A maker of heavy robot arms wants a 4.4 kW AC servo motor for one arm joint, with a holding brake and a multi-turn absolute encoder. They fit it on their line and swap it in customers' plants, where a stopped arm costs more than the motor. Volume is 6,000 a year. They'll pay about €1,150 each, so aim for a works cost of €800, with tooling written off over three years.

**Ratings:** 200 V three-phase; 28 N m at 1,500 rpm; 71 N m for 3 s; 3,000 rpm top speed. The shaft takes 1,470 N across and 490 N along, for 20,000 h at 1,500 rpm. Unpowered, the brake holds 50 N m, new or worn. It releases on 24 V less 10%, hot.

**Fits:**
- standard 180 flange: pilot 114.3 h7 by 4, four 13.5 holes on a 200 circle
- shaft 32 h6, ending 62 from the mounting face, with a pinion shoulder 55 from its end, a 10 x 8 key and an M12 end thread
- harness: a four-way size 22 power plug and small bayonet plugs for brake and encoder, all on one side, none interchangeable

**Room:** a pocket 200 square and 260 deep behind the mounting face. Plug side: 150 from the axis to the top of our connectors. Mass up to 26 kg.

**Surroundings:** any pose, 40 °C still air, bolted to the arm's aluminium casting. Reducer oil at the shaft, dust and hosing elsewhere (IP65).

**Position:** the drive reads 20 bits a turn over RS-485. The turn count must survive power cuts, and also service with the encoder plug off.

**Service:** the brake must be replaceable without draining the reducer or breaking the joint to the arm.

We have machining, winding, painting and test lines. Suppliers cover forging, sand, gravity and pressure casting, sheet and press work, extrusion, plastics and rubber moulding, sintering, springs, grinding and circuit assembly.

# The design

**What the joint asks of the motor**

28 N m at 157 rad/s is 4.4 kW. The 71 N m peak sizes the magnetic circuit; the rated torque sizes the copper and the cooling. The worst shaft case is 1,470 N at the very end. The front bearing's middle is 81 mm behind that point and the rear one's 171.5 mm further, so the front bearing carries 1,470 × 252.5 / 171.5 = 2,160 N and the rear one 690 N.

**Brake at the back, bearing behind it**

A brake behind the mounting flange would be well placed for the load, but changing it would mean taking the motor off the arm. I put it at the rear, where it comes away with the rear housing.

The rear bearing could sit between rotor and brake, but that needs a third bracket with its own machined seat. Instead it sits behind the brake, inside the neck that carries the encoder. The brake body's 68 mm bore lets the 62 mm bearing through. The motor ends 233.5 mm behind the mounting face.

**Two castings and a length of extrusion**

A single cast pot is the obvious rival. One degree of draft over 90 mm leaves 1.6 mm a side to cut away around the core. A frame milled from billet starts at 8.7 kg (180 × 180 × 99 mm) and ends near 1.2 kg. At 6,000 a year and €800, I choose a 6063 extrusion between two A380 die castings. The extrusion has eight ribs with screw ports. Four M10 screws enter from each end, using alternate ribs.

The frame is shrunk over the stator with 0.28 mm of interference. At 130 °C, 0.07 mm remains: 30 MPa of hoop stress in a 5 mm wall, or 1.8 MPa on the core. With friction of 0.1 that holds about 500 N m against 71.

**Copper that goes on from outside**

Twelve teeth and ten poles allow a short coil on each tooth, whose ends stand only 14 mm past the core. A one-piece lamination would have to be wound through its slot openings, yet neighbouring coils stand under 2 mm apart near the bore, so no winding needle passes. I split the core into a star of teeth and a yoke ring, each of 140 stamped sheets 0.5 mm thick. Finished coils slide on, then the yoke is pressed over.

Each coil has 18 turns of 6 × 0.7 mm flat wire, and four in series make a phase. Rated torque takes 30 A, or 7.1 A/mm². A phase has about 0.06 ohm cold, so the hot loss is 3 × 30² × 0.061 × 1.5 = 250 W. At 3,000 rpm the winding generates about 0.93 / 3 × 314 × √3 = 169 V between lines. Three more turns a coil would bring that to 197 V and leave the drive nothing.

Bent copper bars are laser welded to the coil tails, a moulded PPS carrier parts the long ones, and heat-conducting epoxy encloses everything.

**Rotor and shaft**

Ten neodymium tiles are bonded to a laminated core, leaving a 1 mm air gap. At 3,000 rpm they pull outward with 10 × 0.062 kg × 0.0485 m × 314² = 3,000 N. That puts about 23 MPa into the 0.3 mm glass-fibre band. Two stainless rings close the ends and take the balancing cuts.

The shaft is 42CrMo4, turned, hardened under the oil seal and ground. Bending at the pinion shoulder is 1,470 N × 55 mm on a 32 mm section: 25 MPa. With 71 N m of torque added and the square corner trebling both, it is 95 MPa, against a fatigue strength above 300 MPa. The front 6208 is clamped and takes the thrust. The rear 6206 floats against a wave washer in a steel liner, because an aluminium seat would open by about 0.07 mm when hot.

**A brake meant to hold when worn**

Six springs of 238 N press on linings with a mean radius of 60.5 mm. One face at friction 0.35 holds only 30 N m, so the disc is lined on both sides and holds 60 N m. When wear has opened the gap from 0.2 to 0.5 mm, the springs give 1,300 N and the brake 55 N m.

At 21.6 V and 120 °C the 630-turn coil gives 635 ampere-turns. I estimate 3,300 N of pull across the new gap and 1,700 N across the worn one. Shims in steps of 0.05 mm set the gap.

Armature and cover are blanked and ground, the disc is stamped and broached, and the hub is turned and hobbed. The coil makes 37 W beside the encoder, so the rear housing carries cast fins at 7 mm pitch.

**Knowing the angle and the turns**

A glass disc of 2,048 lines, interpolated 512 times, gives 20 bits. A ring magnet serves the turn counter, which runs on battery power. A second port takes a back-up battery while the encoder plug is off. A dowel ties the disc's carrier to a rotor pole.

**Leads and sealing**

Power leads of 4 mm² run from the winding to the receptacle above, over a cast floor that keeps their slack off the brake. At the three receptacles the leads end in crimp contacts that click in and release with a tool. The two small receptacles have different keys. Bearings, oil seal, O-rings, receptacles, magnets and screws are bought.

The double-lip fluororubber oil seal runs at 6 m/s at top speed. O-rings seal the frame ends and the cap, gaskets the connectors, and copper washers the screws that pass a wall.

**Building it and opening it again**

The rotor is completed with both bearings and clamped into the front flange, then the stator goes over it. The rear housing, with liner and brake already fitted, slides over the rear bearing. The bearing enters its liner before the brake's teeth meet, so the shaft can be turned until they mesh. Encoder, cap and oil seal follow.

For brake service, the encoder comes out, the power contacts are released and four rear screws free the housing. The flange and oil seal stay on the arm. The rotor then hangs on one bearing and must be supported. The arm must be propped or pinned before the rear screws are loosened, as nothing else holds the joint.

**Check against the brief**

- 28 N m at 1,500 rpm, 40 °C: to be tested. The cap may reach 100 °C, so the encoder's photodiode chip is a 125 °C grade. That heat burns skin, so the cap's rear wall carries a hot-surface label, a yellow triangle of 50 mm a side on aluminium foil. The board's JST GH connectors are rated only to 85 °C, and need a hotter type.
- 71 N m for 3 s: to be tested. The estimate just reaches it at 90 A with hot magnets.
- 3,000 rpm: 169 V leaves room on 200 V; torque there is to be tested.
- Shaft loads and bearing fatigue life: met by calculation, even in the worst pose. With thrust, wave washer and rotor weight all pushing forward (690 N), the front bearing's equivalent load is 0.56 × 2,160 + 1.83 × 690 = 2,470 N, and a 6208 rated near 29 kN would give only about 18,000 h at 1,500 rpm. 20,000 h, or 1,800 million turns, takes 2,470 × ∛1,800 = 30,050 N, so the parts list asks for a 6208 of at least 32.5 kN. That one lasts (32,500 / 2,470)³ = 2,280 million turns, or about 25,000 h. Grease life is to be tested; heat shortens it, so the parts list must name a high-temperature grease.
- Brake 50 N m: not shown when worn. The sums give 60 new and 55 worn, but friction under 0.32 or weak springs would miss it. Friction is to be tested, and lowest values for both must be specified.
- Release at 21.6 V, hot: to be tested.
- Flange, shaft and plugs: met. Pilot 114.28 × 4 mm, four 13.5 mm holes on 200 mm; shaft 31.99 mm, 62 mm out, shoulder 55 mm from its end, 10 × 8 key, M12; four-pin size 22 and two differently keyed bayonet receptacles, all on one side.
- Room: met, at 180.6 mm square (of 200), 233.5 mm deep (of 260) and 135 mm to the connector top (of 150).
- Mass: met on an estimate of 23 kg against 26.
- IP65, and the oil seal in any pose: to be tested.
- 20 bits: missed so far. 2,048 × 512 gives the resolution, but the board's interpolating and RS-485 circuits aren't drawn; accuracy is to be tested.
- Turn count: missed so far. Both battery feeds are there, but the board's counter and its magnetic sensor aren't drawn. These and the 20-bit circuits must be added to the board, and their room under the cap worked out. Brake service parts the magnet from the board, so the joint must be referenced again afterwards. That misses the brief too: the encoder must be altered to keep its count, or the buyer asked.
- Brake service: missed in the room given. The housing must slide back 94 mm to clear the shaft and the dowel in its end. With the cap off, the board's dowels still stand out to 219.5 mm, so that takes 219.5 + 94 = 313.5 mm against the 260 given. It can be done only if the arm's pocket opens to the rear, and I must ask the buyer.
- Cost: not costed. Parts, work and tooling spread over 18,000 motors must be summed against €800. Die castings, the extrusion and stamped parts serve it. Separate dies for star and yoke scrap the yoke's middle; nesting them is an open saving.

One safeguard is missed: the winding has no temperature sensor, so only the drive's overload trip guards it. Poor cooling could overheat it unseen, even to a fire, so a thermistor among the coils must stop the drive; its leads' way out has to be worked out.

The model that follows doesn't have the thermistor or the board's missing circuits. These, the other open points above and the buyer's answers hold up its release.

design.py (build123d, millimetres) builds the pieces and their assembly, and ends with product, the parts list, where each made piece names the folder of its shop programs. Its other words: bodies: what moves as one, the first standing still; joins: how the copies of a body hold; joints: a tree, each at 0 in the pose drawn; after: joints that move first; stops: copies that meet at the end of a range; springs: their two ends; cables: drawn only; order: each copy with the way it comes from, and how far; show: about six seconds of the product at work; stands: false if it is held, hung or bolted down; mounted: what a wall, door or bench holds; part_of: the larger machine; in_place: wound, tied or threaded where it sits; carries: the load of its use; yearly: how many are made in a year; spec: the ratings, loads, sizes and flows of such a product; drives: what moves each axis; tolerances: datums, sizes and fits that matter, by piece. Part 1 of 3:

FILE: design.py
"""4.4 kW robot-axis AC servo motor with holding brake and multi-turn absolute encoder.

Each piece is drawn with z along the shaft, toward the encoder, and y toward the connectors.
A station (a name ending in _AT) is a distance from the mounting face. Angles count from +x, seen from the rear.
"""
import math
from functools import cache

from build123d import *


# ---- Castings and fits
DRAFT, CORE_DRAFT, STOCK = 1.0, 2.0, 0.5
SLIP, TIGHT = 0.05, 0.04  # on diameter, taken on the inner piece
SHRINK = 0.28  # the frame goes over the core at 160 C; at 130 C it still grips by 0.07, which holds 500 N m
LEAD_IN, EDGE_BREAK = 0.5, 0.3  # the castings' cut edges are broken on the mill, and drawn square
COPPER_T = 1  # DIN 7603 sealing washers, under each screw that enters the motor's room
QUARTERS = (0, 90, 180, 270)

# ---- Front flange: the standard 180 frame, pilot 114.3 h7, four holes on PCD 200
SIDE, CORNER_R, PLATE_T = 180, 33, 18
FLANGE_SIDE = SIDE + 0.6  # at the parting, so that its draft runs out level with the frame
PILOT_D, PILOT_H = 114.28, 4
MOUNT_PCD, MOUNT_D = 200, 13.5
JACK_XY, JACK_M = (61.5, 81.5), 8
NOTCH_W, NOTCH_DEPTH, NOTCH_DRAFT = 18.4, 11, 3  # the die's halves shut on each other along the notch's flanks
DISH_R, DISH_FLOOR, HUB_R, WEB_T, WEB_H = 83.5, 4.5, 45, 4, 15
POCKET_R, POCKET_FLOOR, HUB_FLOOR, PILOT_BOSS = (30.5, 53.5), 3.7, 7, 13.6  # pockets in the pilot
CORNER_FLOOR, CORNER_PIN, CORNER_PIN_D = 14.5, (70.3, 82.6), 4
CORNER_POCKETS = [[(20, 87), (20, 84), (41, 76.5), (60, 63), (60, 72.5), (54, 77), (54, 87)], [(63, 60), (69.5, 52), (75, 59)],
                  [(78, 58.5), (87, 58.5), (83, 72)], [(84, 20), (87, 20), (87, 34), (79.5, 34)]]  # in the mounting face
SEAL_SIZE, SEAL_AT = (38, 52, 7), -3  # oil seal: shaft, bore, width
FRONT_BEARING, FRONT_BEARING_AT = (40, 80, 18), 10  # 6208
CLAMP_AT = FRONT_BEARING_AT + FRONT_BEARING[2]
HUB_FACE = CLAMP_AT - 0.15  # the bearing stands proud, so that the plate grips it
CLAMP_D, CLAMP_BORE, CLAMP_T, CLAMP_PCD, CLAMP_FLOOR = 105, 70, 5, 92, 4
CLAMP_HOLE, CLAMP_HEAD_HOLE, CLAMP_CORE = 5.5, 9.5, (5, 4)

# ---- Frame
FRAME_AT, HOUSING_AT = 22, 112
FRAME_L = HOUSING_AT - FRAME_AT
BARREL_R, FRAME_BORE, RIB_FROM, RIB_TO = 87, 162, 36.5, 55
TIE_PCD, TIE_M, TIE_HOLE, TIE_THREAD, TIE_PORT = 185, 10, 11, 24, 6.5  # the ports are extruded small, and drilled true to the spigots
FRONT_TIES = [30 + a for a in QUARTERS]
REAR_TIES = [60 + a for a in QUARTERS]
SPIGOT_D, SPIGOT_L, RECESS_L = 169.6, 4.5, 4.8
CORE_DOWEL, CORE_DOWEL_R, CORE_BOSS = (4, 26), 79.6, 8  # a dowel clocks the core as it drops into the frame
CORD, GLAND_W, GLAND_DEPTH, GLAND_FROM = 1.5, 2, 1.15, 1.2  # O-ring cord and its groove

# ---- Rear housing, from its joint face
CONE_FROM, WALL_AT, RIM_R, FLOOR_AT = 43, 78.5, 82.2, 74
MOUTH_R, ROOM_R = 83.2, (81.6, 80.6, 78.4)  # at the lugs, the cone and the floor
LIP_T, LIP_END, LUG_T, FLUTE_R = 3, 31, 12.5, 8.5
LONG_RIB_L, LONG_RIB_HOLE, LONG_RIB_M = 80, (-46, 77.5), 8
LONG_RIB_CORE, LONG_RIB_CORE_L, EAR_CORE_R = [(-52.5, 68), (-39.5, 77.5), (-39.5, 87), (-52.5, 87)], 72, 40.3
FIN_PITCH, FIN_T, FIN_TOP, FIN_R, FIN_CORNER, FIN_ROOT = 7, 2.4, 84, 86.2, 2, 1.5
FIN_FROM, FIN_SINK = 44, 0.06  # each fin's point and root fillets run out just under the skin
UPRIGHT_FINS = range(-4, 5)
FAR_FINS, NEAR_FINS = range(-7, 7), range(-7, 4)  # above each row stands one more that ends at the rim
CHUCK_LUGS, CHUCK_R, CHUCK_SPAN, CHUCK_TOP = (30, 150, 270), (68.5, 73.5), 24, 87.5
BRAKE_SCREWS, BRAKE_SCREW_R = (110, 225, 345), 72.5
BOSS_D, BOSS_BORE, BOSS_FLOOR = 15.5, 12, 80.5
SEAT_R, SEAT_TOP, EAR_REACH, EAR_FROM, EAR_TO, EAR_SCREW = 40, 95, 44.5, 13, 27, (23, 41)
BLOCK_W, BLOCK_L, BLOCK_TOP = 47.6, 75.5, 101.5
STEP_W, STEP_L, STEP_TOP = 43, 43.7, 112.5
POWER_Z, BRAKE_PLUG_Z = 22.3, 62.3
POWER_POCKET, BRAKE_POCKET, PAD_BOSS = (37.4, 37), (40, 20), 5.6
LEAD_FLOOR, LEAD_WINDOW = 84.5, 18.5  # behind its window the power pocket has a floor, which keeps slack leads from the brake
EARTH_XZ, EARTH_TOP, EARTH_M, EARTH_FACE, LEDGE = (12.2, 27), 88, 5, 11, 13  # a spot-faced ledge, masked from paint
SIDE_POCKET, SIDE_POCKET_YZ, SIDE_POCKET_END = (14.5, 6.3), (91.3, 46.2), -19.3  # in the block's far side
FRONT_POCKET, FRONT_POCKET_XY = (12, 5, 6.5), (18, 92)  # in the block's front face
LINER_D, LINER_FLOOR, ENCODER_PILOT = 68, 89, 48
LINER_TIGHT = 0.12  # the housing goes over the liner at 160 C, and still grips it at 120 C
CAP_RING_D = 73  # bore of the cap's O-ring

# ---- Encoder cap, from its joint face
CAP_AT = HOUSING_AT + SEAT_TOP
CAP_R, CAP_L, CAP_FLANGE_T, CAP_WALL = 38.8, 26.5, 4.2, 2.5
CAP_ROOM_R, CAP_CEILING = 35.6, 33.5
CAP_BLOCK_X, CAP_BLOCK_W, CAP_BLOCK_TOP = -4, 47, 43
PORT_PITCH, PORT_Z, PORT_D = 23.4, 15.5, 13
PORT_X = (CAP_BLOCK_X - PORT_PITCH / 2, CAP_BLOCK_X + PORT_PITCH / 2)
CAP_POCKET = (11, 4.5)
PIP_XY, PIP_D, PIP_H = (-33, 27.5), 5, 5.5
LABEL_SIDE, LABEL_T = 50, 0.2  # hot-surface label: the cap may reach 100 C

# ---- Connectors
GASKET_T, GASKET_GAP = 0.5, 0.42
POWER_FLANGE, POWER_FLANGE_T, POWER_SCREWS = 41.3, 3.2, 31.75  # MIL-DTL-5015 shell 22
POWER_THREAD, POWER_PITCH, POWER_H, POWER_TAIL = 34.9, 25.4 / 18, 22, (28.6, 6)  # 1 3/8-18 UNEF
PIN_D, PIN_PITCH, PIN_TOP, PIN_FOOT = 3.6, 9.8, 20.2, -11
SMALL_D, SMALL_H, SMALL_T, SMALL_TAIL = 15, 6.3, 2.4, (10, 5)
SMALL_FLANGE, SMALL_SCREWS = 22, 17
BAYONETS, BAYONET_MOUTH, BAYONET_RAMP, BAYONET_W, BAYONET_DEPTH = (30, 150, 270), 5.6, 3.2, 2.3, 0.9  # grooves for the plug's studs of 2
SMALL_MOUTH, SMALL_KEY = (12.2, 1.4), (0.8, 1.2)  # across, deep; high, wide
BRAKE_KEYS, ENCODER_KEYS = (135, 255), (100, 180, 325)  # neither plug enters the other's receptacle
SMALL_BORE, SMALL_PIN, SMALL_PIN_R = (11, 7.8), (1, 3.8), 3  # across, deep; across, long; the pins' tips lie 4 under the rim
PORT_M, PORT_THREAD = 12, 1  # the back-up socket is screwed into the cap, M12 x 1
BRAKE_FLANGE, BRAKE_FLANGE_SCREWS, BRAKE_PLUG_X = (44.6, 24.4), (39, 17.4), 10
COVER_D, COVER_H, COVER_WALL, COVER_FLAT = 13.5, 16.5, 2, 5
M3_THREAD = 6.5
LOOP_R = 6  # of the slack loops in the brake's and the back-up battery's leads

# ---- Stator: twelve teeth in a star, inside a yoke ring
TEETH, SHEETS, SHEET_T, CORE_AT = 12, 140, 0.5, 36
CORE_L = SHEETS * SHEET_T
STATOR_D, STATOR_BORE, TOOTH_W, SHOE_R, YOKE_R, TOOTH_END = 164, 104, 13, 54, 74, 75.5
BRIDGE_T, BRIDGE_W = 0.7, 4
TURNS, WIRE_W, WIRE_T, COIL_R, TAIL_L = 18, 6, 0.7, 10.8, 21.5
TURN_PITCH = 0.93
INSULATOR_T, INSULATOR_HALF_W, WING_HALF_W, PAPER_T = 0.9, 14.2, 17, 0.13
COIL_FROM, INSULATOR_TO = SHOE_R + INSULATOR_T + 0.18, YOKE_R - 0.2  # the first turn rests on the fillet of the insulator's sleeve

# ---- Connection ring: bars of 4.8 mm2 stand on edge at the tails' tips, a moulded carrier parts them, and resin encloses them with the coils
CARRIER_AT, CARRIER_R, CARRIER_T = CORE_AT + CORE_L + TAIL_L, (47, 69.5), 2
BAR_T, BAR_H, BAR_BEND, PEG_D, PEG_H = 1.2, 4, 3, 2, 3
BAR_AT = CARRIER_AT - BAR_H
LEAD_D, LEAD_R, LEAD_AT, TAB_T, BARREL_D = 3.4, 77.5, BAR_AT + 1.1, 0.8, 4.6
RESIN_FROM, RESIN_STEP, RESIN_TO, RESIN_R = 20.5, 119, CARRIER_AT + CARRIER_T, (45.5, 53.5, 75.2, 80.7)
RESIN_NOTCH = (73, 20)  # from this angle, so wide: the leads lie flat in a notch of the rim while the housing slides over them

# ---- Rotor: ten poles
POLES, ROTOR_D, MAGNET_T, MAGNET_SPAN, BAND_T = 10, 92.4, 4.5, 31, 0.3
MAGNET_L = CORE_L - 0.6  # short of the shortest stack
ROTOR_BORE, VENT_D, VENT_PCD, RIDGE_H = 44, 12, 67, 1
ROTOR_KEYWAY_R = 19
RING_D, RING_T = 100, 2

# ---- Shaft
SHAFT_D, SHAFT_OUT = 32, 62
SHOULDER_AT, SEAL_LEAD, SEAL_TRACK_END = -7, (0.8, 2.2), 4.6  # a square shoulder for the pinion, then the oil seal's lead-in
KEY_W, KEY_H, KEY_DEPTH = 10, 8, 5  # DIN 6885 for shafts of 30 to 38
OUT_KEY_L, OUT_KEY_AT, END_M, END_THREAD = 45, -33, 12, 25
COLLAR_D, HUB_SEAT_D, SHAFT_END = 50, 36, 202
REAR_BEARING, REAR_BEARING_AT = (30, 62, 16), 182.5  # 6206
CLIPS = {40: (37.5, 1.75, 1.85), 36: (34, 1.75, 1.85), 30: (28.6, 1.5, 1.6)}  # DIN 471: groove, thickness, groove width
STUB_PILOT, STUB_THREAD = (12, 6), 9
STUB_DOWEL, STUB_DOWEL_R, STUB_DOWEL_IN = (2, 8), 10.4, 4.5  # in line with the keyways, it ties the encoder's zero to a pole
STUB_SHIM = 0.5  # chosen at assembly, to set 0.5 between code disc and grating

# ---- Brake: 6 x 238 N on two faces at R61, friction 0.35, holds 61 N m
# At 120 C and 21.6 V the coil gives 635 ampere-turns, which lift the armature across 0.5. The rear bearing passes through every bore.
BRAKE_D, BRAKE_BORE, BRAKE_L, AIR_GAP = 156, LINER_D, 30, 0.2
BRAKE_AT = HOUSING_AT + FLOOR_AT - BRAKE_L
BRAKE_DOWEL, BRAKE_DOWEL_XY, BRAKE_DOWEL_OUT = (3, 8), (71, FIN_PITCH / 2), 3.2  # between two fins of the far side
WINDOW_R, WINDOW_L, BOBBIN_T, LEAD_SLOT = (47, 63), 21, 1.5, (8, 14)
SPRINGS, SPRING_R, SPRING_POCKET = [10 + 60 * k for k in range(6)], 70.5, (12, 21)
SPRING_D, SPRING_WIRE, SPRING_COILS, SPRING_FREE = 11, 2.2, 5, 24.6
SPACERS, SPACER_R, SPACER_D, SPACER_BORE, SPACER_EDGE = (40, 160, 280), 72.5, 10, 6.4, 0.3
ARMATURE_T, COVER_T, COVER_BORE = 7.4, 4.4, 84
DISC_D, DISC_T, LINING_BORE, LINING_T = 132, 3, 110, 2
ARMATURE_AT = BRAKE_AT - AIR_GAP - ARMATURE_T
DISC_AT = ARMATURE_AT - LINING_T - DISC_T
COVER_AT = DISC_AT - LINING_T - COVER_T
GAP_SHIM = 0.3  # chosen at assembly in steps of 0.05, to set the air gap
SPACER_L = BRAKE_AT - COVER_AT - COVER_T - GAP_SHIM
SPLINE_MODULE, SPLINE_TEETH, SPLINE_PLAY = 3, 24, 0.15
HUB_AT, HUB_L, HUB_BOSS, HUB_TEETH_L, HUB_KEY_L = 123.5, 24, 50, 9, 20
HUB_KEYWAY_R = HUB_SEAT_D / 2 + 3.3

# ---- Encoder, from the cap's joint face
STUB_D, CODE_DISC, CODE_DISC_Z, TRACK_R = 26, (48, 16, 1), 6.2, 19.5
DISC_BOND = 0.2  # elastic adhesive all round the bore; before it is cured, the track is centred on the stub's pilot within 0.003
TURN_MAGNET, STUB_HEAD_Z = (18, 10, 1.5), 4.2
BODY_D, BODY_FLAT, BODY_T, BODY_BORE, BODY_SPIGOT_L, BODY_RIM_H = 70.7, 33.2, 2, 28, 3, 5
POSTS, POST_R, POST_D = (30, 150, 270), 28.5, 6.5
BOARD_DOWEL, BOARD_DOWELS = (3, 18), (120, 310)  # the grating is aligned to the board's two dowel holes as it is bonded
BOARD_D, BOARD_T, BOARD_Z = 65, 1.6, 9.4
LAMP_D, LAMP_H, SENSOR_SIZE, GRATING_SIZE = 4.7, 3.6, (5, 5, 1.2), (6, 6, 0.5)
HARNESS_SOCKET, BATTERY_SOCKET = (7, (6, -11), 0), (2, (9, 17), 180)  # JST GH: ways, place on the board, angle
SOCKET_PITCH, SOCKET_SIZE = 1.25, (4.1, 4.3)
LAMP_PADS = [(29, -1.8), (29, 1.8)]

AXIS_H = FLANGE_SIDE / 2
LOW = (Align.CENTER, Align.CENTER, Align.MIN)
HIGH = (Align.CENTER, Align.CENTER, Align.MAX)
CUT = Mode.SUBTRACT


def polar(radius, angle):
    return radius * math.cos(math.radians(angle)), radius * math.sin(math.radians(angle))


def turned(point, angle):
    c, s = polar(1, angle)
    return point[0] * c - point[1] * s, point[0] * s + point[1] * c


def pinwheel(point):
    return [turned(point, a) for a in QUARTERS]


def corners(width, height, centre=(0, 0)):
    return [(centre[0] + i * width / 2, centre[1] + j * height / 2) for i, j in ((-1, -1), (1, -1), (1, 1), (-1, 1))]


def slope(length, angle=DRAFT):
    return length * math.tan(math.radians(angle))


def level(z):
    return Plane.XY.offset(z)


def deck(y):
    """A plane that looks toward the connectors: its x is the piece's x, its y the piece's -z."""
    return Plane((0, y, 0), x_dir=(1, 0, 0), z_dir=(0, 1, 0))


def outline(points, plane=Plane.XY):
    """A polygon; a third number rounds that corner."""
    with BuildSketch(plane) as sketch:
        Polygon(*[p[:2] for p in points], align=None)
        for radius in sorted({p[2] for p in points if len(p) == 3}):
            fillet([v for v in sketch.vertices() if any(p[2:] == (radius,) and math.dist(p[:2], (v.X, v.Y)) < 1e-4 for p in points)], radius)
    return sketch.sketch


def profile(points):
    """Half a section, as (radius, z), to revolve about z."""
    return outline(points, Plane.XZ)


def ring(outside, bore, start, end, edge=0.0, inner_edge=0.0):
    """Half the section of a ring, with chamfers outside and in the bore."""
    a, b = bore / 2, outside / 2
    points = [(a, start + inner_edge), (a + inner_edge, start), (b - edge, start), (b, start + edge),
              (b, end - edge), (b - edge, end), (a + inner_edge, end), (a, end - inner_edge)]
    return profile(list(dict.fromkeys(points)))


PITCH = {3: 0.5, 4: 0.7, 5: 0.8, 6: 1.0, 8: 1.25, 10: 1.5, 12: 1.75}


def tap_drill(m):
    return round(m - PITCH[m] + 0.01, 1)


def drill_depth(m, thread):
    return thread + 3 * PITCH[m]


def tip_depth(d, depth):
    return round(depth + slope(d / 2, 31), 2)


def tapped(m, thread):
    """What a blind tapped hole takes away, from z = 0 downward, with the drill's 140 degree point."""
    r, depth = tap_drill(m) / 2, drill_depth(m, thread)
    with BuildPart() as hole:
        revolve(profile([(0, 1), (m / 2, 1), (m / 2, -thread), (r, -thread), (r, -depth), (0, -depth - slope(r, 20))]), Axis.Z)
    return hole.part


def drilled(d, depth):
    """What a blind hole takes away, from z = 0 downward, with the drill's 118 degree point."""
    with BuildPart() as hole:
        revolve(profile([(0, 0), (d / 2, 0), (d / 2, -depth), (0, -tip_depth(d, depth))]), Axis.Z)
    return hole.part


def core_pin(d, depth, draft=CORE_DRAFT):
    """A drafted, round-nosed core pin from z = 0 upward."""
    with BuildPart() as pin:
        revolve(profile([(0, 0), (d / 2, 0), (d / 2 - slope(depth, draft), depth, 1), (0, depth)]), Axis.Z)
    return pin.part


# ================================================================ Housing

def rib_outline(reach=SIDE / 2):
    """The barrel with two ribs on each side."""
    with BuildSketch() as sketch:
        Circle(BARREL_R)
        for angle in QUARTERS[:2]:
            with Locations(*[turned((0, side * (RIB_FROM + RIB_TO) / 2), angle) for side in (-1, 1)]):
                Rectangle(2 * reach, RIB_TO - RIB_FROM, rotation=angle)
        fillet([v for v in sketch.vertices() if abs(math.hypot(v.X, v.Y) - BARREL_R) < 0.01 and min(abs(v.X), abs(v.Y)) > 1], 1.5)
    return sketch.sketch


MOUNT_HOLES = [polar(MOUNT_PCD / 2, 45 + a) for a in QUARTERS]
CLAMP_SCREWS = [polar(CLAMP_PCD / 2, 45 + a) for a in QUARTERS]
FLANGE_SHUT_OFF = SEAL_AT + SEAL_SIZE[2] + 1  # where the two die halves meet in the middle


@cache
def flange_notches():
    """Room for the heads of the front frame screws."""
    with BuildPart() as notches:
        with BuildSketch(level(-STOCK)):
            with Locations(*[Rot(Z=a) * Pos(*polar(TIE_PCD / 2, FRONT_TIES[0])) * Pos(10, 0) for a in QUARTERS]):
                SlotCenterToCenter(20, NOTCH_W)
        extrude(amount=NOTCH_DEPTH + STOCK, taper=NOTCH_DRAFT)
    return notches.part


@cache
def flange_pockets():
    """They core out the corners from the front, and leave a wall round the dish and round each hole."""
    with BuildPart() as pockets:
        for points in CORNER_POCKETS:
            extrude(outline([(*p, 1.2) for p in points], level(-STOCK)), CORNER_FLOOR + STOCK, taper=CORE_DRAFT)
        with Locations((*CORNER_PIN, -STOCK)):
            add(core_pin(CORNER_PIN_D, 12))
    return [pockets.part.rotate(Axis.Z, a) for a in QUARTERS]


@cache
def flange_front_pins():
    """The front halves of the cored holes for the clamp screws."""
    head_r, floor = CLAMP_HEAD_HOLE / 2 - STOCK, CLAMP_FLOOR - STOCK
    with BuildPart(mode=Mode.PRIVATE) as pin:
        revolve(profile([(0, -PILOT_H - STOCK), (head_r, -PILOT_H - STOCK), (head_r - 0.3, floor, 0.8), (CLAMP_CORE[0] / 2, floor), (CLAMP_CORE[1] / 2, WEB_H), (0, WEB_H)]), Axis.Z)
    return [Pos(x, y) * pin.part for x, y in CLAMP_SCREWS]


@cache
def flange_casting():
    top, hub_top, seat_r = FRAME_AT + STOCK, HUB_FACE + STOCK, FRONT_BEARING[1] / 2 - STOCK
    with BuildPart() as casting:
        with BuildSketch(level(-STOCK), mode=Mode.PRIVATE) as plan:
            RectangleRounded(FLANGE_SIDE, FLANGE_SIDE, CORNER_R)
        with BuildSketch(level(-STOCK)):
            Rectangle(2 * SIDE, 2 * SIDE)
        extrude(amount=PLATE_T + STOCK)
        # Collar and rib stubs that meet the frame
        extrude(level(PLATE_T) * rib_outline(SIDE / 2 + 8), top - PLATE_T, taper=DRAFT)
        fillet(casting.faces().filter_by(Plane.XY).group_by(Axis.Z)[1][0].inner_wires()[0].edges(), 2)
        extrude(plan.sketch, top + STOCK, taper=DRAFT, mode=Mode.INTERSECT)
        fillet([e for e in casting.edges().filter_by(GeomType.CIRCLE) if abs(e.radius - CORNER_R) < 0.5 and abs(e.center().Z - PLATE_T) < 0.01], 1)
        # Dish with the frame's recess, bearing hub, webs and screw bosses
        recess_r, recess_z = SPIGOT_D / 2 - STOCK, FRAME_AT - RECESS_L + STOCK
        revolve(profile([(0, HUB_FLOOR), (HUB_R + 5, HUB_FLOOR), (HUB_R + 13, DISH_FLOOR), (DISH_R - 0.5, DISH_FLOOR, 1.5), (DISH_R, recess_z), (recess_r - 0.2, recess_z), (recess_r, top), (0, top)]), Axis.Z, mode=CUT)
        with BuildSketch(level(DISH_FLOOR - 1)):
            with Locations(*[polar(TIE_PCD / 2 - 2, a) for a in FRONT_TIES]):
                Circle(NOTCH_W / 2 + 1)
        extrude(amount=WEB_H - DISH_FLOOR + 1, taper=CORE_DRAFT)
        revolve(profile([(0, 0), (HUB_R + 4, 0), (HUB_R + 4, HUB_FLOOR), (HUB_R + 0.6, HUB_FLOOR, 1.5), (HUB_R, hub_top), (0, hub_top)]), Axis.Z)
        with BuildSketch(level(DISH_FLOOR - 1)):
            with PolarLocations((HUB_R + DISH_R) / 2, 8, start_angle=15):
                Rectangle(DISH_R - HUB_R + 2, WEB_T + 0.6)
        extrude(amount=WEB_H - DISH_FLOOR + 1, taper=CORE_DRAFT)
        with BuildSketch(level(DISH_FLOOR - 1)):
            with Locations(*CLAMP_SCREWS):
                Circle(6.3)
        extrude(amount=hub_top - DISH_FLOOR + 1, taper=CORE_DRAFT)
        # Pilot and its pockets
        with BuildSketch(level(-STOCK)):
            Circle(PILOT_D / 2 + STOCK + 0.2)
        extrude(amount=-PILOT_H, taper=CORE_DRAFT)
        with BuildSketch(level(-PILOT_H - STOCK)) as pockets:
            Circle(POCKET_R[1])
            Circle(POCKET_R[0], mode=CUT)
            for angle in (45, 135):
                Rectangle(SIDE, WEB_T, rotation=angle, mode=CUT)
            with PolarLocations(CLAMP_PCD / 2 + 5, 4, start_angle=45):
                SlotCenterToCenter(10, PILOT_BOSS, mode=CUT)
            fillet(pockets.vertices(), 1.5)
        extrude(amount=PILOT_H + STOCK + POCKET_FLOOR, taper=2 * CORE_DRAFT, mode=CUT)
        # Cored seats for the oil seal and the bearing
        seal_r, seal_end = SEAL_SIZE[1] / 2 - STOCK, SEAL_AT + SEAL_SIZE[2] - STOCK
        revolve(profile([(0, -PILOT_H - STOCK), (seal_r, -PILOT_H - STOCK), (seal_r - 0.4, seal_end, 0.8), (23, seal_end), (22.9, FLANGE_SHUT_OFF), (23, HUB_FLOOR),
                         (35.3, HUB_FLOOR, 1), (35.5, FRONT_BEARING_AT + STOCK), (seat_r - 0.5, FRONT_BEARING_AT + STOCK, 0.8), (seat_r + 0.15, hub_top), (0, hub_top)]), Axis.Z, mode=CUT)
        add([flange_notches(), *flange_pockets(), *flange_front_pins()], mode=CUT)
        # Cored holes, all drawn toward the rear
        for places, d, start, end in (([polar(TIE_PCD / 2, a) for a in FRONT_TIES], TIE_HOLE, NOTCH_DEPTH, top), (MOUNT_HOLES, MOUNT_D - 1.6, -STOCK, PLATE_T),
                                      (pinwheel(JACK_XY), JACK_M - 2.7, -STOCK, PLATE_T), (CLAMP_SCREWS, CLAMP_CORE[1], WEB_H, hub_top)):
            with BuildSketch(level(start)):
                with Locations(*places):
                    Circle(d / 2)
            extrude(amount=end - start, taper=-1.5 * DRAFT, mode=CUT)
    return casting.part


FLANGE_FRONT = [(PILOT_D / 2 - LEAD_IN, -PILOT_H), (PILOT_D / 2, -PILOT_H + LEAD_IN), (PILOT_D / 2, 0)]
SEAL_SEAT = [(SEAL_SIZE[1] / 2 + LEAD_IN, -PILOT_H), (SEAL_SIZE[1] / 2, SEAL_AT), (SEAL_SIZE[1] / 2, SEAL_AT + SEAL_SIZE[2])]
BEARING_SEAT = [(FRONT_BEARING[1] / 2 + LEAD_IN, HUB_FACE), (FRONT_BEARING[1] / 2, HUB_FACE - LEAD_IN), (FRONT_BEARING[1] / 2, FRONT_BEARING_AT)]
FLANGE_RECESS = [(SPIGOT_D / 2 + LEAD_IN, FRAME_AT), (SPIGOT_D / 2, FRAME_AT - 1), (SPIGOT_D / 2, FRAME_AT - RECESS_L)]


def make_front_flange():
    with BuildPart() as flange:
        add(flange_casting())
        # Turned: mounting face, pilot, seal seat, bearing seat, recess
        revolve(profile([(0, -9), (0, SEAL_SEAT[-1][1]), *SEAL_SEAT[::-1], *FLANGE_FRONT, (SIDE, 0), (SIDE, -9)]), Axis.Z, mode=CUT)
        revolve(profile([(0, 40), (0, FRONT_BEARING_AT), *BEARING_SEAT[::-1], (60, HUB_FACE), (60, FRAME_AT - RECESS_L), *FLANGE_RECESS[::-1], (SIDE, FRAME_AT), (SIDE, 40)]), Axis.Z, mode=CUT)
        with Locations(*MOUNT_HOLES):
            Hole(MOUNT_D / 2)
        with Locations(*pinwheel(JACK_XY)):
            Hole(JACK_M / 2)
        with Locations(*[Pos(x, y, -PILOT_H) * Rot(X=180) for x, y in CLAMP_SCREWS]):
            CounterBoreHole(CLAMP_HOLE / 2, CLAMP_HEAD_HOLE / 2, PILOT_H + CLAMP_FLOOR)
    return flange.part


CORE_DOWEL_XY = (0, -CORE_DOWEL_R)


@cache
def frame_section():
    with BuildSketch() as section:
        add(rib_outline())
        fillet([v for v in section.vertices() if abs(max(abs(v.X), abs(v.Y)) - SIDE / 2) < 0.01], 1)
        Circle(FRAME_BORE / 2, mode=CUT)
        # A rib in the bore; boring the stator's seat leaves its front end, for the dowel
        with Locations((0, -CORE_DOWEL_R - 1)):
            SlotCenterToCenter(2, CORE_BOSS, rotation=90)
        with Locations(*[polar(TIE_PCD / 2, a) for a in FRONT_TIES + REAR_TIES]):
            Circle(TIE_PORT / 2, mode=CUT)
    return section.sketch


def spigot(face, way):
    """The frame's spigot with its O-ring groove, from its tip to the joint face."""
    r, z = (SPIGOT_D - SLIP) / 2, lambda length: face + way * length
    return [(r - 0.4, z(SPIGOT_L)), (r, z(SPIGOT_L - 0.4)), (r, z(GLAND_FROM + GLAND_W)), (SPIGOT_D / 2 - GLAND_DEPTH, z(GLAND_FROM + GLAND_W)),
            (SPIGOT_D / 2 - GLAND_DEPTH, z(GLAND_FROM)), (r, z(GLAND_FROM)), (r, face)]


STATOR_SEAT = [(STATOR_D / 2 + 0.5, FRAME_L + SPIGOT_L), (STATOR_D / 2, FRAME_L + SPIGOT_L - 1), (STATOR_D / 2, CORE_AT - FRAME_AT)]


def make_frame():
    """Both spigots get their last cut with the core shrunk in, true to its bore; here they are turned before"""
    with BuildPart() as frame:
        extrude(level(-SPIGOT_L) * frame_section(), FRAME_L + 2 * SPIGOT_L)
        for face, way in ((0, -1), (FRAME_L, 1)):
            revolve(profile([*spigot(face, way), (SIDE, face), (SIDE, face + way * SPIGOT_L)]), Axis.Z, mode=CUT)
        revolve(profile([*STATOR_SEAT, (0, STATOR_SEAT[-1][1]), (0, STATOR_SEAT[0][1])]), Axis.Z, mode=CUT)
        for ties, end in ((FRONT_TIES, Rot(X=180)), (REAR_TIES, Pos(Z=FRAME_L))):
            with Locations(*[Pos(*polar(TIE_PCD / 2, a)) * end for a in ties]):
                CounterBoreHole(tap_drill(TIE_M) / 2, TIE_M / 2, TIE_THREAD, drill_depth(TIE_M, TIE_THREAD))
        with Locations(CORE_DOWEL_XY):
            Hole(CORE_DOWEL[0] / 2)
    return frame.part


def seat_outline():
    """The encoder seat and the cap's flange: a circle with four ears in a pinwheel."""
    with BuildSketch() as sketch:
        Circle(SEAT_R)
        for angle in QUARTERS:
            add(outline([(EAR_FROM, 0), (EAR_TO, 0), (EAR_TO, EAR_REACH, 3), (EAR_FROM, EAR_REACH, 1.5)]), rotation=angle)
        fillet([v for v in sketch.vertices() if abs(math.hypot(v.X, v.Y) - SEAT_R) < 0.01 and min(abs(v.X), abs(v.Y)) > 1], 2)
    return sketch.sketch


def barrel_section(sunk=0.0):
    """The rear housing's barrel, cone and rear wall."""
    r = BARREL_R + 0.1 - sunk
    return profile([(0, -STOCK), (r, -STOCK), (r - slope(CONE_FROM), CONE_FROM), (RIM_R - sunk, WALL_AT - sunk, 1.5), (0, WALL_AT - sunk)])


def fin(offset, top, inner_end):
    """One cooling fin along +x. Its fully rounded crest rises out of the cone from a point, turns the corner and runs in over the rear wall."""
    shoulder = top - FIN_CORNER
    root_t = FIN_T + 2 * slope(shoulder - FIN_FROM)
    reach = math.sqrt((FIN_R - root_t / 2) ** 2 - offset ** 2)
    bend = reach + FIN_T / 2 - FIN_CORNER
    corner = Axis((bend, 0, shoulder), (0, -1, 0))
    with BuildPart() as blade:
        with BuildSketch(level(FIN_FROM)):
            SlotCenterPoint((0, offset), (reach, offset), root_t)
        extrude(amount=shoulder - FIN_FROM, taper=DRAFT)
        with BuildSketch(level(shoulder), mode=Mode.PRIVATE) as crest:
            SlotCenterPoint((0, offset), (reach, offset), FIN_T)
            split(bisect_by=Plane.YZ.offset(bend))
        revolve(crest.sketch, corner, 90)
        extrude(crest.sketch.rotate(corner, 90), bend, dir=(-1, 0, 0))
        split(bisect_by=Plane.YZ.offset(inner_end))
    return blade.part


def fin_row(fins, inner_end):
    """Fins, given as (offset, top), on their side of the barrel, with a fillet all round each root."""
    blades = [fin(offset, top, inner_end) for offset, top in fins]
    with BuildPart() as row:
        revolve(Rot(Z=180) * barrel_section(FIN_SINK), Axis.Z)
        split(bisect_by=Plane.YZ.offset(inner_end))
        split(bisect_by=level(FIN_FROM))
        add(blades)
        fillet([e for e in row.edges(Select.NEW) if e.center().X > inner_end + 0.1 and e.center().Z > FIN_FROM + 0.1], FIN_ROOT)
    return row.part


def cast_pad(plan, height, draft, edge):
    """A drafted rib, lug or boss along z, with its top edges rounded."""
    with BuildPart() as pad:
        extrude(plan, height, taper=draft)
        fillet(pad.edges().group_by(Axis.Z)[-1], edge)
    return pad.part


def block(width, top, start, end, centre=0.0, edge=1.0):
    """A drafted, round-edged pad that stands up from the axis toward the connectors."""
    with BuildPart() as pad:
        with BuildSketch(level(start)):
            with Locations((centre, top / 2)):
                Rectangle(width, top)
        extrude(amount=end - start, taper=DRAFT)
        fillet(pad.faces().sort_by(Axis.Z)[-1].edges().filter_by(Axis.Y), edge)
    return pad.part


@cache
def housing_room():
    """What the die's core forms inside the rear housing."""
    recess_r, floor, bore_r = SPIGOT_D / 2 - STOCK, FLOOR_AT - STOCK, LINER_D / 2 - STOCK
    with BuildPart() as room:
        revolve(profile([(0, -STOCK), (recess_r, -STOCK), (recess_r - 0.2, RECESS_L - STOCK, 0.8), (MOUTH_R, RECESS_L - STOCK), (ROOM_R[0], LUG_T), (ROOM_R[1], CONE_FROM), (ROOM_R[2], floor, 1),
                         (bore_r + 0.1, floor), (bore_r - 0.45, LINER_FLOOR - STOCK, 0.8), (ENCODER_PILOT / 2 - STOCK, LINER_FLOOR - STOCK),
                         (ENCODER_PILOT / 2 - STOCK - 0.3, SEAT_TOP + STOCK), (0, SEAT_TOP + STOCK)]), Axis.Z)
    return room.part


@cache
def housing_pins():
    """The core's pins: the holes in the lugs, and the hollows of the long rib, of the seat's ears and of the block's corners."""
    with BuildPart() as pins:
        with BuildSketch(level(-STOCK)):
            with Locations(*[polar(TIE_PCD / 2, a) for a in REAR_TIES]):
                Circle(TIE_HOLE / 2 + slope(LUG_T + STOCK, CORE_DRAFT))
        extrude(amount=LUG_T + STOCK, taper=CORE_DRAFT)
        extrude(outline([(*p, 1.6) for p in LONG_RIB_CORE], level(-STOCK)), LONG_RIB_CORE_L + STOCK, taper=0.7 * DRAFT)
        with BuildSketch(level(FLOOR_AT - 1)):
            with PolarLocations(EAR_CORE_R, 4, start_angle=60):
                SlotOverall(11.4, 6.4, rotation=90)
        extrude(amount=LINER_FLOOR + 2.5 - FLOOR_AT + 1, taper=CORE_DRAFT)
        with BuildSketch(level(-STOCK)):
            with Locations(*[(side * FRONT_POCKET_XY[0], FRONT_POCKET_XY[1]) for side in (-1, 1)]):
                SlotOverall(*FRONT_POCKET[:2], rotation=90)
        extrude(amount=FRONT_POCKET[2], taper=CORE_DRAFT)
        # A flute thins the wall where the long rib joins it
        with Locations((*polar(ROOM_R[0] - 12.2, 124), LUG_T)):
            add(core_pin(24, WALL_AT - 2.4 - LUG_T, 0.6 * DRAFT))
    return pins.part


@cache
def housing_pockets():
    """What the die's slide forms: the lead ways under both receptacles, the power pocket's floor and a ledge for the earth screw."""
    with BuildPart() as pockets:
        for top, z, size, screws in ((STEP_TOP, POWER_Z, POWER_POCKET, (POWER_SCREWS,) * 2), (BLOCK_TOP, BRAKE_PLUG_Z, BRAKE_POCKET, BRAKE_FLANGE_SCREWS)):
            (a, b), (c, d) = [v / 2 for v in size], [(v - PAD_BOSS) / 2 for v in screws]
            corner = [(a, d, 1.2), (c, d, 2), (c, b, 1.2)]
            mouth = outline([(i * x, j * y - z, r) for i, j in ((1, 1), (-1, 1), (-1, -1), (1, -1)) for x, y, r in corner[::i * j]], deck(top))
            extrude(mouth, 70 - top, taper=DRAFT)
            extrude(mouth, STEP_TOP + 30 - top)
        with BuildSketch(deck(70)):
            with Locations((0, -LEAD_WINDOW)):
                Rectangle(BLOCK_W, STEP_L - LEAD_WINDOW, align=(Align.CENTER, Align.MAX))
        extrude(amount=LEAD_FLOOR - 70, taper=CORE_DRAFT, mode=CUT)
        with BuildSketch(deck(LEAD_FLOOR)):
            with Locations((EARTH_XZ[0] - LEDGE / 2, -EARTH_XZ[1])):
                RectangleRounded(STEP_W / 2, LEDGE, 3, align=(Align.MIN, Align.CENTER))
        extrude(amount=EARTH_TOP + STOCK - LEAD_FLOOR, taper=2 * CORE_DRAFT, mode=CUT)
    return pockets.part


@cache
def housing_side_pocket():
    """What the second slide forms: it cores out the wall between the two lead ways."""
    with BuildPart() as pocket:
        with BuildSketch(Plane.YZ.offset(SIDE_POCKET_END)):
            with Locations(SIDE_POCKET_YZ):
                RectangleRounded(*SIDE_POCKET, 1.5)
        extrude(amount=SIDE, taper=-DRAFT / 2)
    return pocket.part


BRAKE_SCREW_XY = [polar(BRAKE_SCREW_R, a) for a in BRAKE_SCREWS]


@cache
def housing_casting():
    half, last_fin = SIDE / 2, FIN_PITCH * UPRIGHT_FINS[-1]
    with BuildPart() as casting:
        revolve(barrel_section(), Axis.Z)
        # A lug for the screw in one rib of each side; a lip covers the other rib, except on top, where it runs on
        lug = outline([(50, -RIB_TO), (half, -RIB_TO, 1), (half, 1 - RIB_FROM, 1), (50, 1 - RIB_FROM)], level(-STOCK))
        lip = outline([(50, -LIP_END), (half, -LIP_END, 1), (half, RIB_TO, 1), (50, RIB_TO)], level(-STOCK))
        for plan, height, angles in ((lug, LUG_T, QUARTERS), (lip, LIP_T, (0, 180, 270))):
            for angle in angles:
                add(cast_pad(Rot(Z=angle) * plan, height + STOCK, DRAFT, 0.5))
        long_rib = outline([(-RIB_TO - 0.1, 50), (-RIB_FROM + 0.1, 50), (-RIB_FROM + 0.1, half + 0.1, 2.6), (-RIB_TO - 0.1, half + 0.1, 2.6)], level(-STOCK))
        add(cast_pad(long_rib, LONG_RIB_L + STOCK, DRAFT, 0.9))
        add(block(BLOCK_W, BLOCK_TOP + STOCK + slope(BLOCK_L), -STOCK, BLOCK_L))
        add(block(STEP_W, STEP_TOP + STOCK + slope(STEP_L), -STOCK, STEP_L))
        with BuildSketch(level(WALL_AT - 1)):
            add(seat_outline())
            offset(amount=slope(SEAT_TOP - WALL_AT))
        extrude(amount=SEAT_TOP + STOCK - WALL_AT + 1, taper=DRAFT)
        # The barrel keeps its full size under the connector block
        saddle = math.degrees(math.asin(last_fin / FIN_R))
        revolve(Rot(Z=90 - saddle) * profile([(70, CONE_FROM), (FIN_R + 0.1, CONE_FROM), (FIN_R + 0.1 - slope(WALL_AT - CONE_FROM), WALL_AT - 0.2, 1), (70, WALL_AT - 0.2)]), Axis.Z, 2 * saddle)
        # Chucking lugs and the bosses of the brake's screws
        for angle in CHUCK_LUGS:
            with BuildSketch(level(WALL_AT - 1), mode=Mode.PRIVATE) as arc:
                SlotArc(CenterArc((0, 0), sum(CHUCK_R) / 2, angle - CHUCK_SPAN / 2 + 1, CHUCK_SPAN - 2, mode=Mode.PRIVATE), CHUCK_R[1] - CHUCK_R[0] + 0.7)
            add(cast_pad(arc.sketch, CHUCK_TOP - WALL_AT + 1, CORE_DRAFT, 1))
        with BuildSketch(level(WALL_AT - 1), mode=Mode.PRIVATE) as boss:
            Circle(BOSS_D / 2 + 0.2)
        with Locations(*BRAKE_SCREW_XY):
            add(cast_pad(boss.sketch, FIN_TOP + 0.2 - WALL_AT + 1, CORE_DRAFT, 0.7))
        # Fins: upright above and below the seat, level on both sides
        upright = fin_row([(k * FIN_PITCH, FIN_TOP) for k in UPRIGHT_FINS], 25)
        for angle in (90, 270):
            add(upright.rotate(Axis.Z, angle))
        for steps, side, angle in ((FAR_FINS, 1, 0), (NEAR_FINS, -1, 180)):
            fins = [*[(side * k * FIN_PITCH, FIN_TOP - 0.2) for k in steps], (side * steps.stop * FIN_PITCH, WALL_AT - 0.3)]
            add(fin_row(fins, last_fin).rotate(Axis.Z, angle))
        # Cored holes and hollows
        with Locations(*[Pos(x, y, FIN_TOP + 0.2) * Rot(X=180) for x, y in BRAKE_SCREW_XY]):
            add(core_pin(BOSS_BORE - 2 * STOCK, FIN_TOP + 0.2 - BOSS_FLOOR - STOCK), mode=CUT)
        with Locations(Pos(*LONG_RIB_HOLE, LONG_RIB_L) * Rot(X=180)):
            add(core_pin(tap_drill(LONG_RIB_M) - 1.2 * STOCK, LONG_RIB_L - LONG_RIB_CORE_L - 2), mode=CUT)
        add([housing_room(), housing_pins(), housing_pockets(), housing_side_pocket()], mode=CUT)
        # Flutes that let the frame screws' heads in
        with BuildSketch(level(LUG_T)):
            with Locations(*[polar(TIE_PCD / 2, a) for a in REAR_TIES]):
                Circle(FLUTE_R)
        extrude(amount=FIN_TOP - LUG_T + 1, taper=-DRAFT, mode=CUT)
    return casting.part


HOUSING_RECESS = [(SPIGOT_D / 2 + LEAD_IN, 0), (SPIGOT_D / 2, 1), (SPIGOT_D / 2, RECESS_L)]
HOUSING_BORES = [(ROOM_R[2] - 1, FLOOR_AT), (LINER_D / 2 + LEAD_IN, FLOOR_AT), (LINER_D / 2, FLOOR_AT + LEAD_IN), (LINER_D / 2, LINER_FLOOR), (ENCODER_PILOT / 2, LINER_FLOOR), (ENCODER_PILOT / 2, SEAT_TOP + 1)]
POWER_SCREW_XZ = corners(POWER_SCREWS, POWER_SCREWS, (0, POWER_Z))
BRAKE_PLUG_SCREW_XZ = corners(*BRAKE_FLANGE_SCREWS, (0, BRAKE_PLUG_Z))
POST_XY, BOARD_DOWEL_XY = ([polar(POST_R, a) for a in angles] for angles in (POSTS, BOARD_DOWELS))
CAP_GLAND_R, BRAKE_SCREW_HOLE, LONG_RIB_THREAD = CAP_RING_D / 2 + GLAND_W / 2, 6.6, 10.5


def make_rear_housing():
    with BuildPart() as housing:
        add(housing_casting())
        # Turned: joint face, recess, the brake's face, liner bore and the encoder's pilot
        revolve(profile([(0, -2), (SIDE, -2), (SIDE, 0), *HOUSING_RECESS, (HOUSING_BORES[0][0], RECESS_L), *HOUSING_BORES, (0, SEAT_TOP + 1)]), Axis.Z, mode=CUT)
        # Milled: encoder seat with its O-ring groove, both connector pads
        with Locations((0, 0, SEAT_TOP)):
            Box(SIDE, SIDE, 2, align=LOW, mode=CUT)
        revolve(ring(2 * CAP_GLAND_R + GLAND_W, 2 * CAP_GLAND_R - GLAND_W, SEAT_TOP - GLAND_DEPTH, SEAT_TOP), Axis.Z, mode=CUT)
        extrude(outline([(STEP_TOP, -1), (STEP_TOP, STEP_L), (BLOCK_TOP, STEP_L), (BLOCK_TOP, WALL_AT), (120, WALL_AT), (120, -1)], Plane.YZ), BLOCK_W, both=True, mode=CUT)
        with Locations(*[(x, y, BOSS_FLOOR) for x, y in BRAKE_SCREW_XY]):
            Cylinder(BOSS_BORE / 2, 10, align=LOW, mode=CUT)
            Cylinder(BRAKE_SCREW_HOLE / 2, BOSS_FLOOR - FLOOR_AT + 1, align=HIGH, mode=CUT)
        with Locations(*[(x, y, SEAT_TOP) for x, y in pinwheel(EAR_SCREW)]):
            add(tapped(3, M3_THREAD + 1), mode=CUT)
        with Locations(*[(x, y, SEAT_TOP) for x, y in POST_XY]):
            Cylinder(1.5, SEAT_TOP - LINER_FLOOR, align=HIGH, mode=CUT)
        with Locations(*[(x, y, SEAT_TOP) for x, y in BOARD_DOWEL_XY]):
            Cylinder(BOARD_DOWEL[0] / 2, SEAT_TOP - LINER_FLOOR, align=HIGH, mode=CUT)
        with Locations((*BRAKE_DOWEL_XY, FLOOR_AT)):
            Cylinder(BRAKE_DOWEL[0] / 2, WALL_AT - FLOOR_AT, align=LOW, mode=CUT)
        with Locations((*LONG_RIB_HOLE, LONG_RIB_L)):
            add(tapped(LONG_RIB_M, LONG_RIB_THREAD), mode=CUT)
        for top, places in ((STEP_TOP, POWER_SCREW_XZ), (BLOCK_TOP, BRAKE_PLUG_SCREW_XZ)):
            with Locations(*[deck(top).location * Pos(x, -z) for x, z in places]):
                add(tapped(3, M3_THREAD + 1), mode=CUT)
        with Locations(deck(EARTH_TOP).location * Pos(EARTH_XZ[0], -EARTH_XZ[1])):
            Cylinder(EARTH_FACE / 2, 2 * STOCK, align=LOW, mode=CUT)
            Cylinder(EARTH_M / 2, 10, align=HIGH, mode=CUT)
    return housing.part


@cache
def cap_room():
    with BuildPart() as room:
        with BuildSketch(level(-STOCK)) as plan:
            Circle(CAP_ROOM_R)
            split(bisect_by=Plane.XZ.offset(-CAP_CEILING), keep=Keep.TOP)
            fillet(plan.vertices().group_by(Axis.Y)[-1], 5)
        extrude(amount=CAP_L - CAP_WALL + STOCK, taper=1.5)
        fillet(room.edges().group_by(Axis.Z)[-1], 1.5)
    return room.part


@cache
def cap_ports():
    """What the die's slide forms: both ports, and a pocket that cores out the metal between them."""
    with BuildPart() as ports:
        with BuildSketch(deck(CAP_BLOCK_TOP + 30)):
            for x, d in zip(PORT_X, (PORT_D, PORT_M - PORT_THREAD - 2 * STOCK)):
                with Locations((x, -PORT_Z)):
                    Circle(d / 2 + slope(28, CORE_DRAFT))
        extrude(amount=-52, taper=CORE_DRAFT)
        with BuildSketch(deck(CAP_CEILING + CAP_WALL)):
            with Locations((CAP_BLOCK_X, -PORT_Z)):
                SlotOverall(*CAP_POCKET, rotation=90)
        extrude(amount=40, taper=-CORE_DRAFT)
    return ports.part

@cache
def cap_casting():
    with BuildPart() as casting:
        extrude(level(CAP_FLANGE_T) * seat_outline(), -CAP_FLANGE_T - STOCK, taper=CORE_DRAFT)
        with BuildSketch(level(CAP_FLANGE_T)) as plan:
            Circle(CAP_R)
            with Locations((CAP_BLOCK_X, (CAP_BLOCK_TOP + STOCK + 0.4) / 2)):
                Rectangle(CAP_BLOCK_W, CAP_BLOCK_TOP + STOCK + 0.4)
            fillet([v for v in plan.vertices() if 5 < v.Y < CAP_R], 2)
        extrude(amount=CAP_L - CAP_FLANGE_T, taper=DRAFT)
        fillet([e for e in casting.edges().group_by(Axis.Z)[-1] if e.center().Y < CAP_BLOCK_TOP], 1.2)
        # Pip beside the near ear
        with BuildSketch(level(CAP_FLANGE_T)):
            with Locations(PIP_XY):
                Circle(PIP_D / 2)
        extrude(amount=PIP_H - CAP_FLANGE_T, taper=2 * CORE_DRAFT)
        add([cap_room(), cap_ports()], mode=CUT)
    return casting.part


ENCODER_SCREW_XZ = corners(SMALL_SCREWS, SMALL_SCREWS, (PORT_X[0], PORT_Z))
COVER_SCREW_XZ = corners(SMALL_SCREWS, SMALL_SCREWS, (PORT_X[1], PORT_Z))[::2]
M3_HOLE, PORT_DEPTH = 3.4, 13


def make_encoder_cap():
    with BuildPart() as cap:
        add(cap_casting())
        split(bisect_by=Plane.XY)
        extrude(outline([(CAP_BLOCK_TOP, CAP_FLANGE_T), (CAP_BLOCK_TOP, CAP_L), (CAP_BLOCK_TOP + 2, CAP_L), (CAP_BLOCK_TOP + 2, CAP_FLANGE_T)], Plane.YZ), CAP_R, both=True, mode=CUT)
        with Locations(*pinwheel(EAR_SCREW)):
            Cylinder(M3_HOLE / 2, CAP_FLANGE_T, align=LOW, mode=CUT)
        with Locations(*[deck(CAP_BLOCK_TOP).location * Pos(x, -z) for x, z in ENCODER_SCREW_XZ + COVER_SCREW_XZ]):
            add(tapped(3, M3_THREAD - 0.5), mode=CUT)
        with Locations(deck(CAP_BLOCK_TOP).location * Pos(PORT_X[1], -PORT_Z)):
            Cylinder(PORT_M / 2, PORT_DEPTH, align=HIGH, mode=CUT)
    return cap.part


def make_heat_label():
    """Warning triangle on the cap's rear wall, with its point toward the connectors."""
    with BuildPart() as label:
        extrude(outline([(*polar(LABEL_SIDE / math.sqrt(3), a), 2) for a in (90, 210, 330)]), LABEL_T)
    return label.part


def make_bearing_liner():
    """Steel seat of the floating bearing. Its nose is the brake's pilot."""
    with BuildPart() as liner:
        revolve(profile([*LINER_OUTSIDE, *LINER_INSIDE[::-1]]), Axis.Z)
    return liner.part


LINER_L, LINER_NOSE = HOUSING_AT + LINER_FLOOR - REAR_BEARING_AT, HOUSING_AT + FLOOR_AT - REAR_BEARING_AT
LINER_OUTSIDE = [((LINER_D - SLIP) / 2 - LEAD_IN, 0), ((LINER_D - SLIP) / 2, LEAD_IN), ((LINER_D - SLIP) / 2, LINER_NOSE), ((LINER_D + LINER_TIGHT) / 2, LINER_NOSE + 0.3),
                 ((LINER_D + LINER_TIGHT) / 2, LINER_L - 1.2), (LINER_D / 2 - 0.8, LINER_L)]
LINER_BORE = REAR_BEARING[1]  # H7; it gets its last cut with the liner shrunk in, true to the housing's spigot; here it is turned before
LINER_INSIDE = [(LINER_BORE / 2 + 0.8, 0), (LINER_BORE / 2, 0.8), (LINER_BORE / 2, LINER_L)]


def make_clamp_plate():
    with BuildPart() as plate:
        with BuildSketch():
            Circle(CLAMP_D / 2)
            Circle(CLAMP_BORE / 2, mode=CUT)
            with Locations(*CLAMP_SCREWS):
                Circle(2.5, mode=CUT)
        extrude(amount=CLAMP_T)
    return plate.part


# ================================================================ Stator

TOOTH_ANGLES = [360 / TEETH * k - 90 for k in range(TEETH)]


def around(points, angles):
    """A run of outline points, repeated at each angle."""
    return [(*turned(p, a), *p[2:]) for a in angles for p in points]


def star_tooth():
    """One tooth and the slot floor after it, where a notch leaves a thin bridge at the bore."""
    half, end, floor = 180 / TEETH, TOOTH_END + TIGHT / 2, STATOR_BORE / 2 + BRIDGE_T
    lip = (SHOE_R - BRIDGE_W / 2 * math.sin(math.radians(half))) / math.cos(math.radians(half))
    notch = around([(lip, -BRIDGE_W / 2), (floor, -BRIDGE_W / 2, 0.3), (floor, BRIDGE_W / 2, 0.3), (lip, BRIDGE_W / 2)], [half])
    return [(SHOE_R, -TOOTH_W / 2), (end, -TOOTH_W / 2, 0.4), (end, TOOTH_W / 2, 0.4), (SHOE_R, TOOTH_W / 2), *notch]


STAR_OUTLINE = around(star_tooth(), TOOTH_ANGLES)
YOKE_WINDOW = around([(YOKE_R, -TOOTH_W / 2), (TOOTH_END, -TOOTH_W / 2, 0.3), (TOOTH_END, TOOTH_W / 2, 0.3), (YOKE_R, TOOTH_W / 2), (YOKE_R, slope(YOKE_R, 180 / TEETH), 3)], TOOTH_ANGLES)
YOKE_D, YOKE_NOTCH = STATOR_D + SHRINK, CORE_DOWEL[0] + 0.3


def make_star_lamination():
    with BuildPart() as sheet:
        with BuildSketch():
            add(outline(STAR_OUTLINE))
            Circle(STATOR_BORE / 2, mode=CUT)
        extrude(amount=SHEET_T)
    return sheet.part


@cache
def yoke_rim():
    """With a notch for the frame's dowel, behind a tooth, where little flux passes."""
    with BuildSketch() as sketch:
        Circle(YOKE_D / 2)
        with Locations((0, -CORE_DOWEL_R - 2)):
            SlotCenterToCenter(4, YOKE_NOTCH, rotation=90, mode=CUT)
        fillet(sketch.vertices().group_by(Axis.Y)[0], 0.5)
    return sketch.sketch


def make_yoke_lamination():
    with BuildPart() as sheet:
        with BuildSketch():
            add(yoke_rim())
            add(outline(YOKE_WINDOW), mode=CUT)
        extrude(amount=SHEET_T)
    return sheet.part


INSULATOR_H = (INSULATOR_TO - SHOE_R) / 2 - 0.1


def make_tooth_paper():
    """One turn of aramid paper round the tooth, under the joint of the two insulators."""
    with BuildPart() as paper:
        with BuildSketch():
            Rectangle(TOOTH_W + 2 * PAPER_T, CORE_L + 2 * PAPER_T)
            Rectangle(TOOTH_W, CORE_L, mode=CUT)
        extrude(amount=2 * INSULATOR_H)
    return paper.part


def make_tooth_insulator(outer=False):
    """Half of a coil's former: a flange and a sleeve. z runs along the tooth, y along the shaft.

    The outer half has wings, which keep 4 of creepage between coil and yoke.
    """
    inner = TOOTH_W / 2 + PAPER_T + 0.06 + slope(INSULATOR_H, DRAFT / 2)
    with BuildPart() as insulator:
        with BuildSketch():
            SlotCenterToCenter(CORE_L, 2 * INSULATOR_HALF_W, rotation=90)
            if outer:
                RectangleRounded(2 * WING_HALF_W, CORE_L + 6, 2)
        extrude(amount=INSULATOR_T)
        with BuildSketch():
            SlotCenterToCenter(CORE_L, 2 * (inner + INSULATOR_T + 0.03), rotation=90)
        extrude(amount=INSULATOR_H, taper=DRAFT / 2)
        fillet(insulator.edges(Select.NEW).filter_by_position(Axis.Z, INSULATOR_T - 0.01, INSULATOR_T + 0.01), INSULATOR_T / 2)
        with BuildSketch():
            SlotCenterToCenter(CORE_L, 2 * inner, rotation=90)
            Rectangle(2 * inner + 2, CORE_L + 2 * INSULATOR_T + 0.9, mode=CUT)
            Rectangle(2 * inner, CORE_L + 0.8)
        extrude(amount=INSULATOR_H, taper=DRAFT / 2, mode=CUT)
        fillet([e for e in insulator.edges().group_by(Axis.Z)[0] if e.length > CORE_L and abs(e.center().X) < inner + 0.1], 1.5 * INSULATOR_T)
    return insulator.part


def make_coil():
    """Flat enamelled wire, wound on edge. z runs out along the tooth, y toward the rear; each turn climbs at the front bend."""
    def wire(side, z):
        return Plane((side * COIL_R, 0, z + WIRE_T / 2), x_dir=(1, 0, 0), z_dir=(0, 1, 0))

    with BuildPart() as turn:
        with BuildSketch(wire(-1, 0)):
            Rectangle(WIRE_W, WIRE_T)
        sweep(path=Edge.make_helix(2 * TURN_PITCH, TURN_PITCH, COIL_R, (0, 0, WIRE_T / 2)).rotate(Axis.Z, 180), is_frenet=True)
    with BuildPart() as rear_bend:
        revolve(ring(2 * COIL_R + WIRE_W, 2 * COIL_R - WIRE_W, 0, WIRE_T), Axis.Z, 180)
    with BuildPart() as leg:
        Box(WIRE_W, CORE_L, WIRE_T, align=(Align.CENTER, Align.MIN, Align.MIN))
    with BuildPart() as tail:
        Box(WIRE_W, TAIL_L, WIRE_T, align=(Align.CENTER, Align.MIN, Align.MIN))
    layers = [k * TURN_PITCH for k in range(TURNS + 1)]
    with BuildPart() as coil:
        add([*(Pos(-COIL_R, 0, z) * leg.part for z in layers[:-1]), *(Pos(0, 0, z) * turn.part for z in layers[:-1]),
             *(Pos(COIL_R, 0, z) * leg.part for z in layers[1:]), *(Pos(0, CORE_L, z) * rear_bend.part for z in layers[1:-1]),
             Pos(-COIL_R, CORE_L, 0) * tail.part, Pos(COIL_R, CORE_L, layers[-1]) * tail.part])
    return coil.part


# Each phase is four coils in series: from its lead to the finish of tooth 7, then 6, 1 and 0, whose start is on the star bar.
# The other phases lie 4 and 8 teeth further on. Teeth count from +x.
TOOTH_STEP, PHASES = 360 / TEETH, (0, 120, 240)
START_R, FINISH_R = COIL_FROM + WIRE_T / 2, COIL_FROM + TURNS * TURN_PITCH + WIRE_T / 2
TAIL_NEAR, TAIL_FAR, BESIDE_TAIL = COIL_R - WIRE_W / 2, COIL_R + WIRE_W / 2, (WIRE_T + BAR_T) / 2
STAR_LANE, LINK_LANES, JOGGLE = 50.5, (60.5, 61.5, 63.5, 66, 67), 4


def by_tooth(tooth, out, across):
    return turned((out, across), tooth * TOOTH_STEP)


def by_slot(tooth, out):
    """In the middle of the slot after that tooth."""
    return by_tooth(tooth, out, slope(out, TOOTH_STEP / 2))


def star_run(tooth):
    """From one phase's last tail, inside three others, to the next phase's."""
    return [by_tooth(tooth, START_R - BESIDE_TAIL, -JOGGLE), *[by_slot(tooth + k, STAR_LANE) for k in range(3)],
            by_tooth(tooth + 3, STAR_LANE, JOGGLE), by_tooth(tooth + 4, START_R - BESIDE_TAIL, -TAIL_FAR - BAR_BEND)]


# Centre lines. The pair link joins two neighbours' finishes; turned over, it joins their starts.
BARS = {
    "pair": [by_tooth(0, FINISH_R - BESIDE_TAIL, TAIL_NEAR), by_slot(0, FINISH_R - BESIDE_TAIL), by_tooth(1, FINISH_R - BESIDE_TAIL, TAIL_FAR)],
    "long": [by_tooth(1, START_R + BESIDE_TAIL, -TAIL_FAR), by_tooth(1, START_R + BESIDE_TAIL, -JOGGLE), *[by_slot(k, out) for k, out in enumerate(LINK_LANES, 1)],
             by_tooth(6, FINISH_R - BESIDE_TAIL, JOGGLE), by_tooth(6, FINISH_R - BESIDE_TAIL, TAIL_FAR)],
    "star": [by_tooth(0, START_R - BESIDE_TAIL, -TAIL_FAR), *star_run(0), *star_run(4), by_tooth(8, START_R - BESIDE_TAIL, -JOGGLE)],
}
INNER_PAIR = Rot(Z=7 * TOOTH_STEP) * Pos(*by_slot(-1, START_R - BESIDE_TAIL), BAR_H) * Rot(X=180) * Pos(*[-v for v in BARS["pair"][1]])


def make_bar(which):
    """Flat copper wire, bent on its broad side. Its ends lie flat on the coils' tails, and are laser welded to them along the top, between chilled jaws."""
    a, b = (Vector(*p, BAR_H / 2) for p in BARS[which][:2])
    with BuildPart() as bar:
        with BuildLine(level(BAR_H / 2)):
            FilletPolyline(*BARS[which], radius=BAR_BEND)
        with BuildSketch(Plane(a, x_dir=(0, 0, 1), z_dir=b - a)):
            Rectangle(BAR_H, BAR_T)
        sweep()
    return bar.part
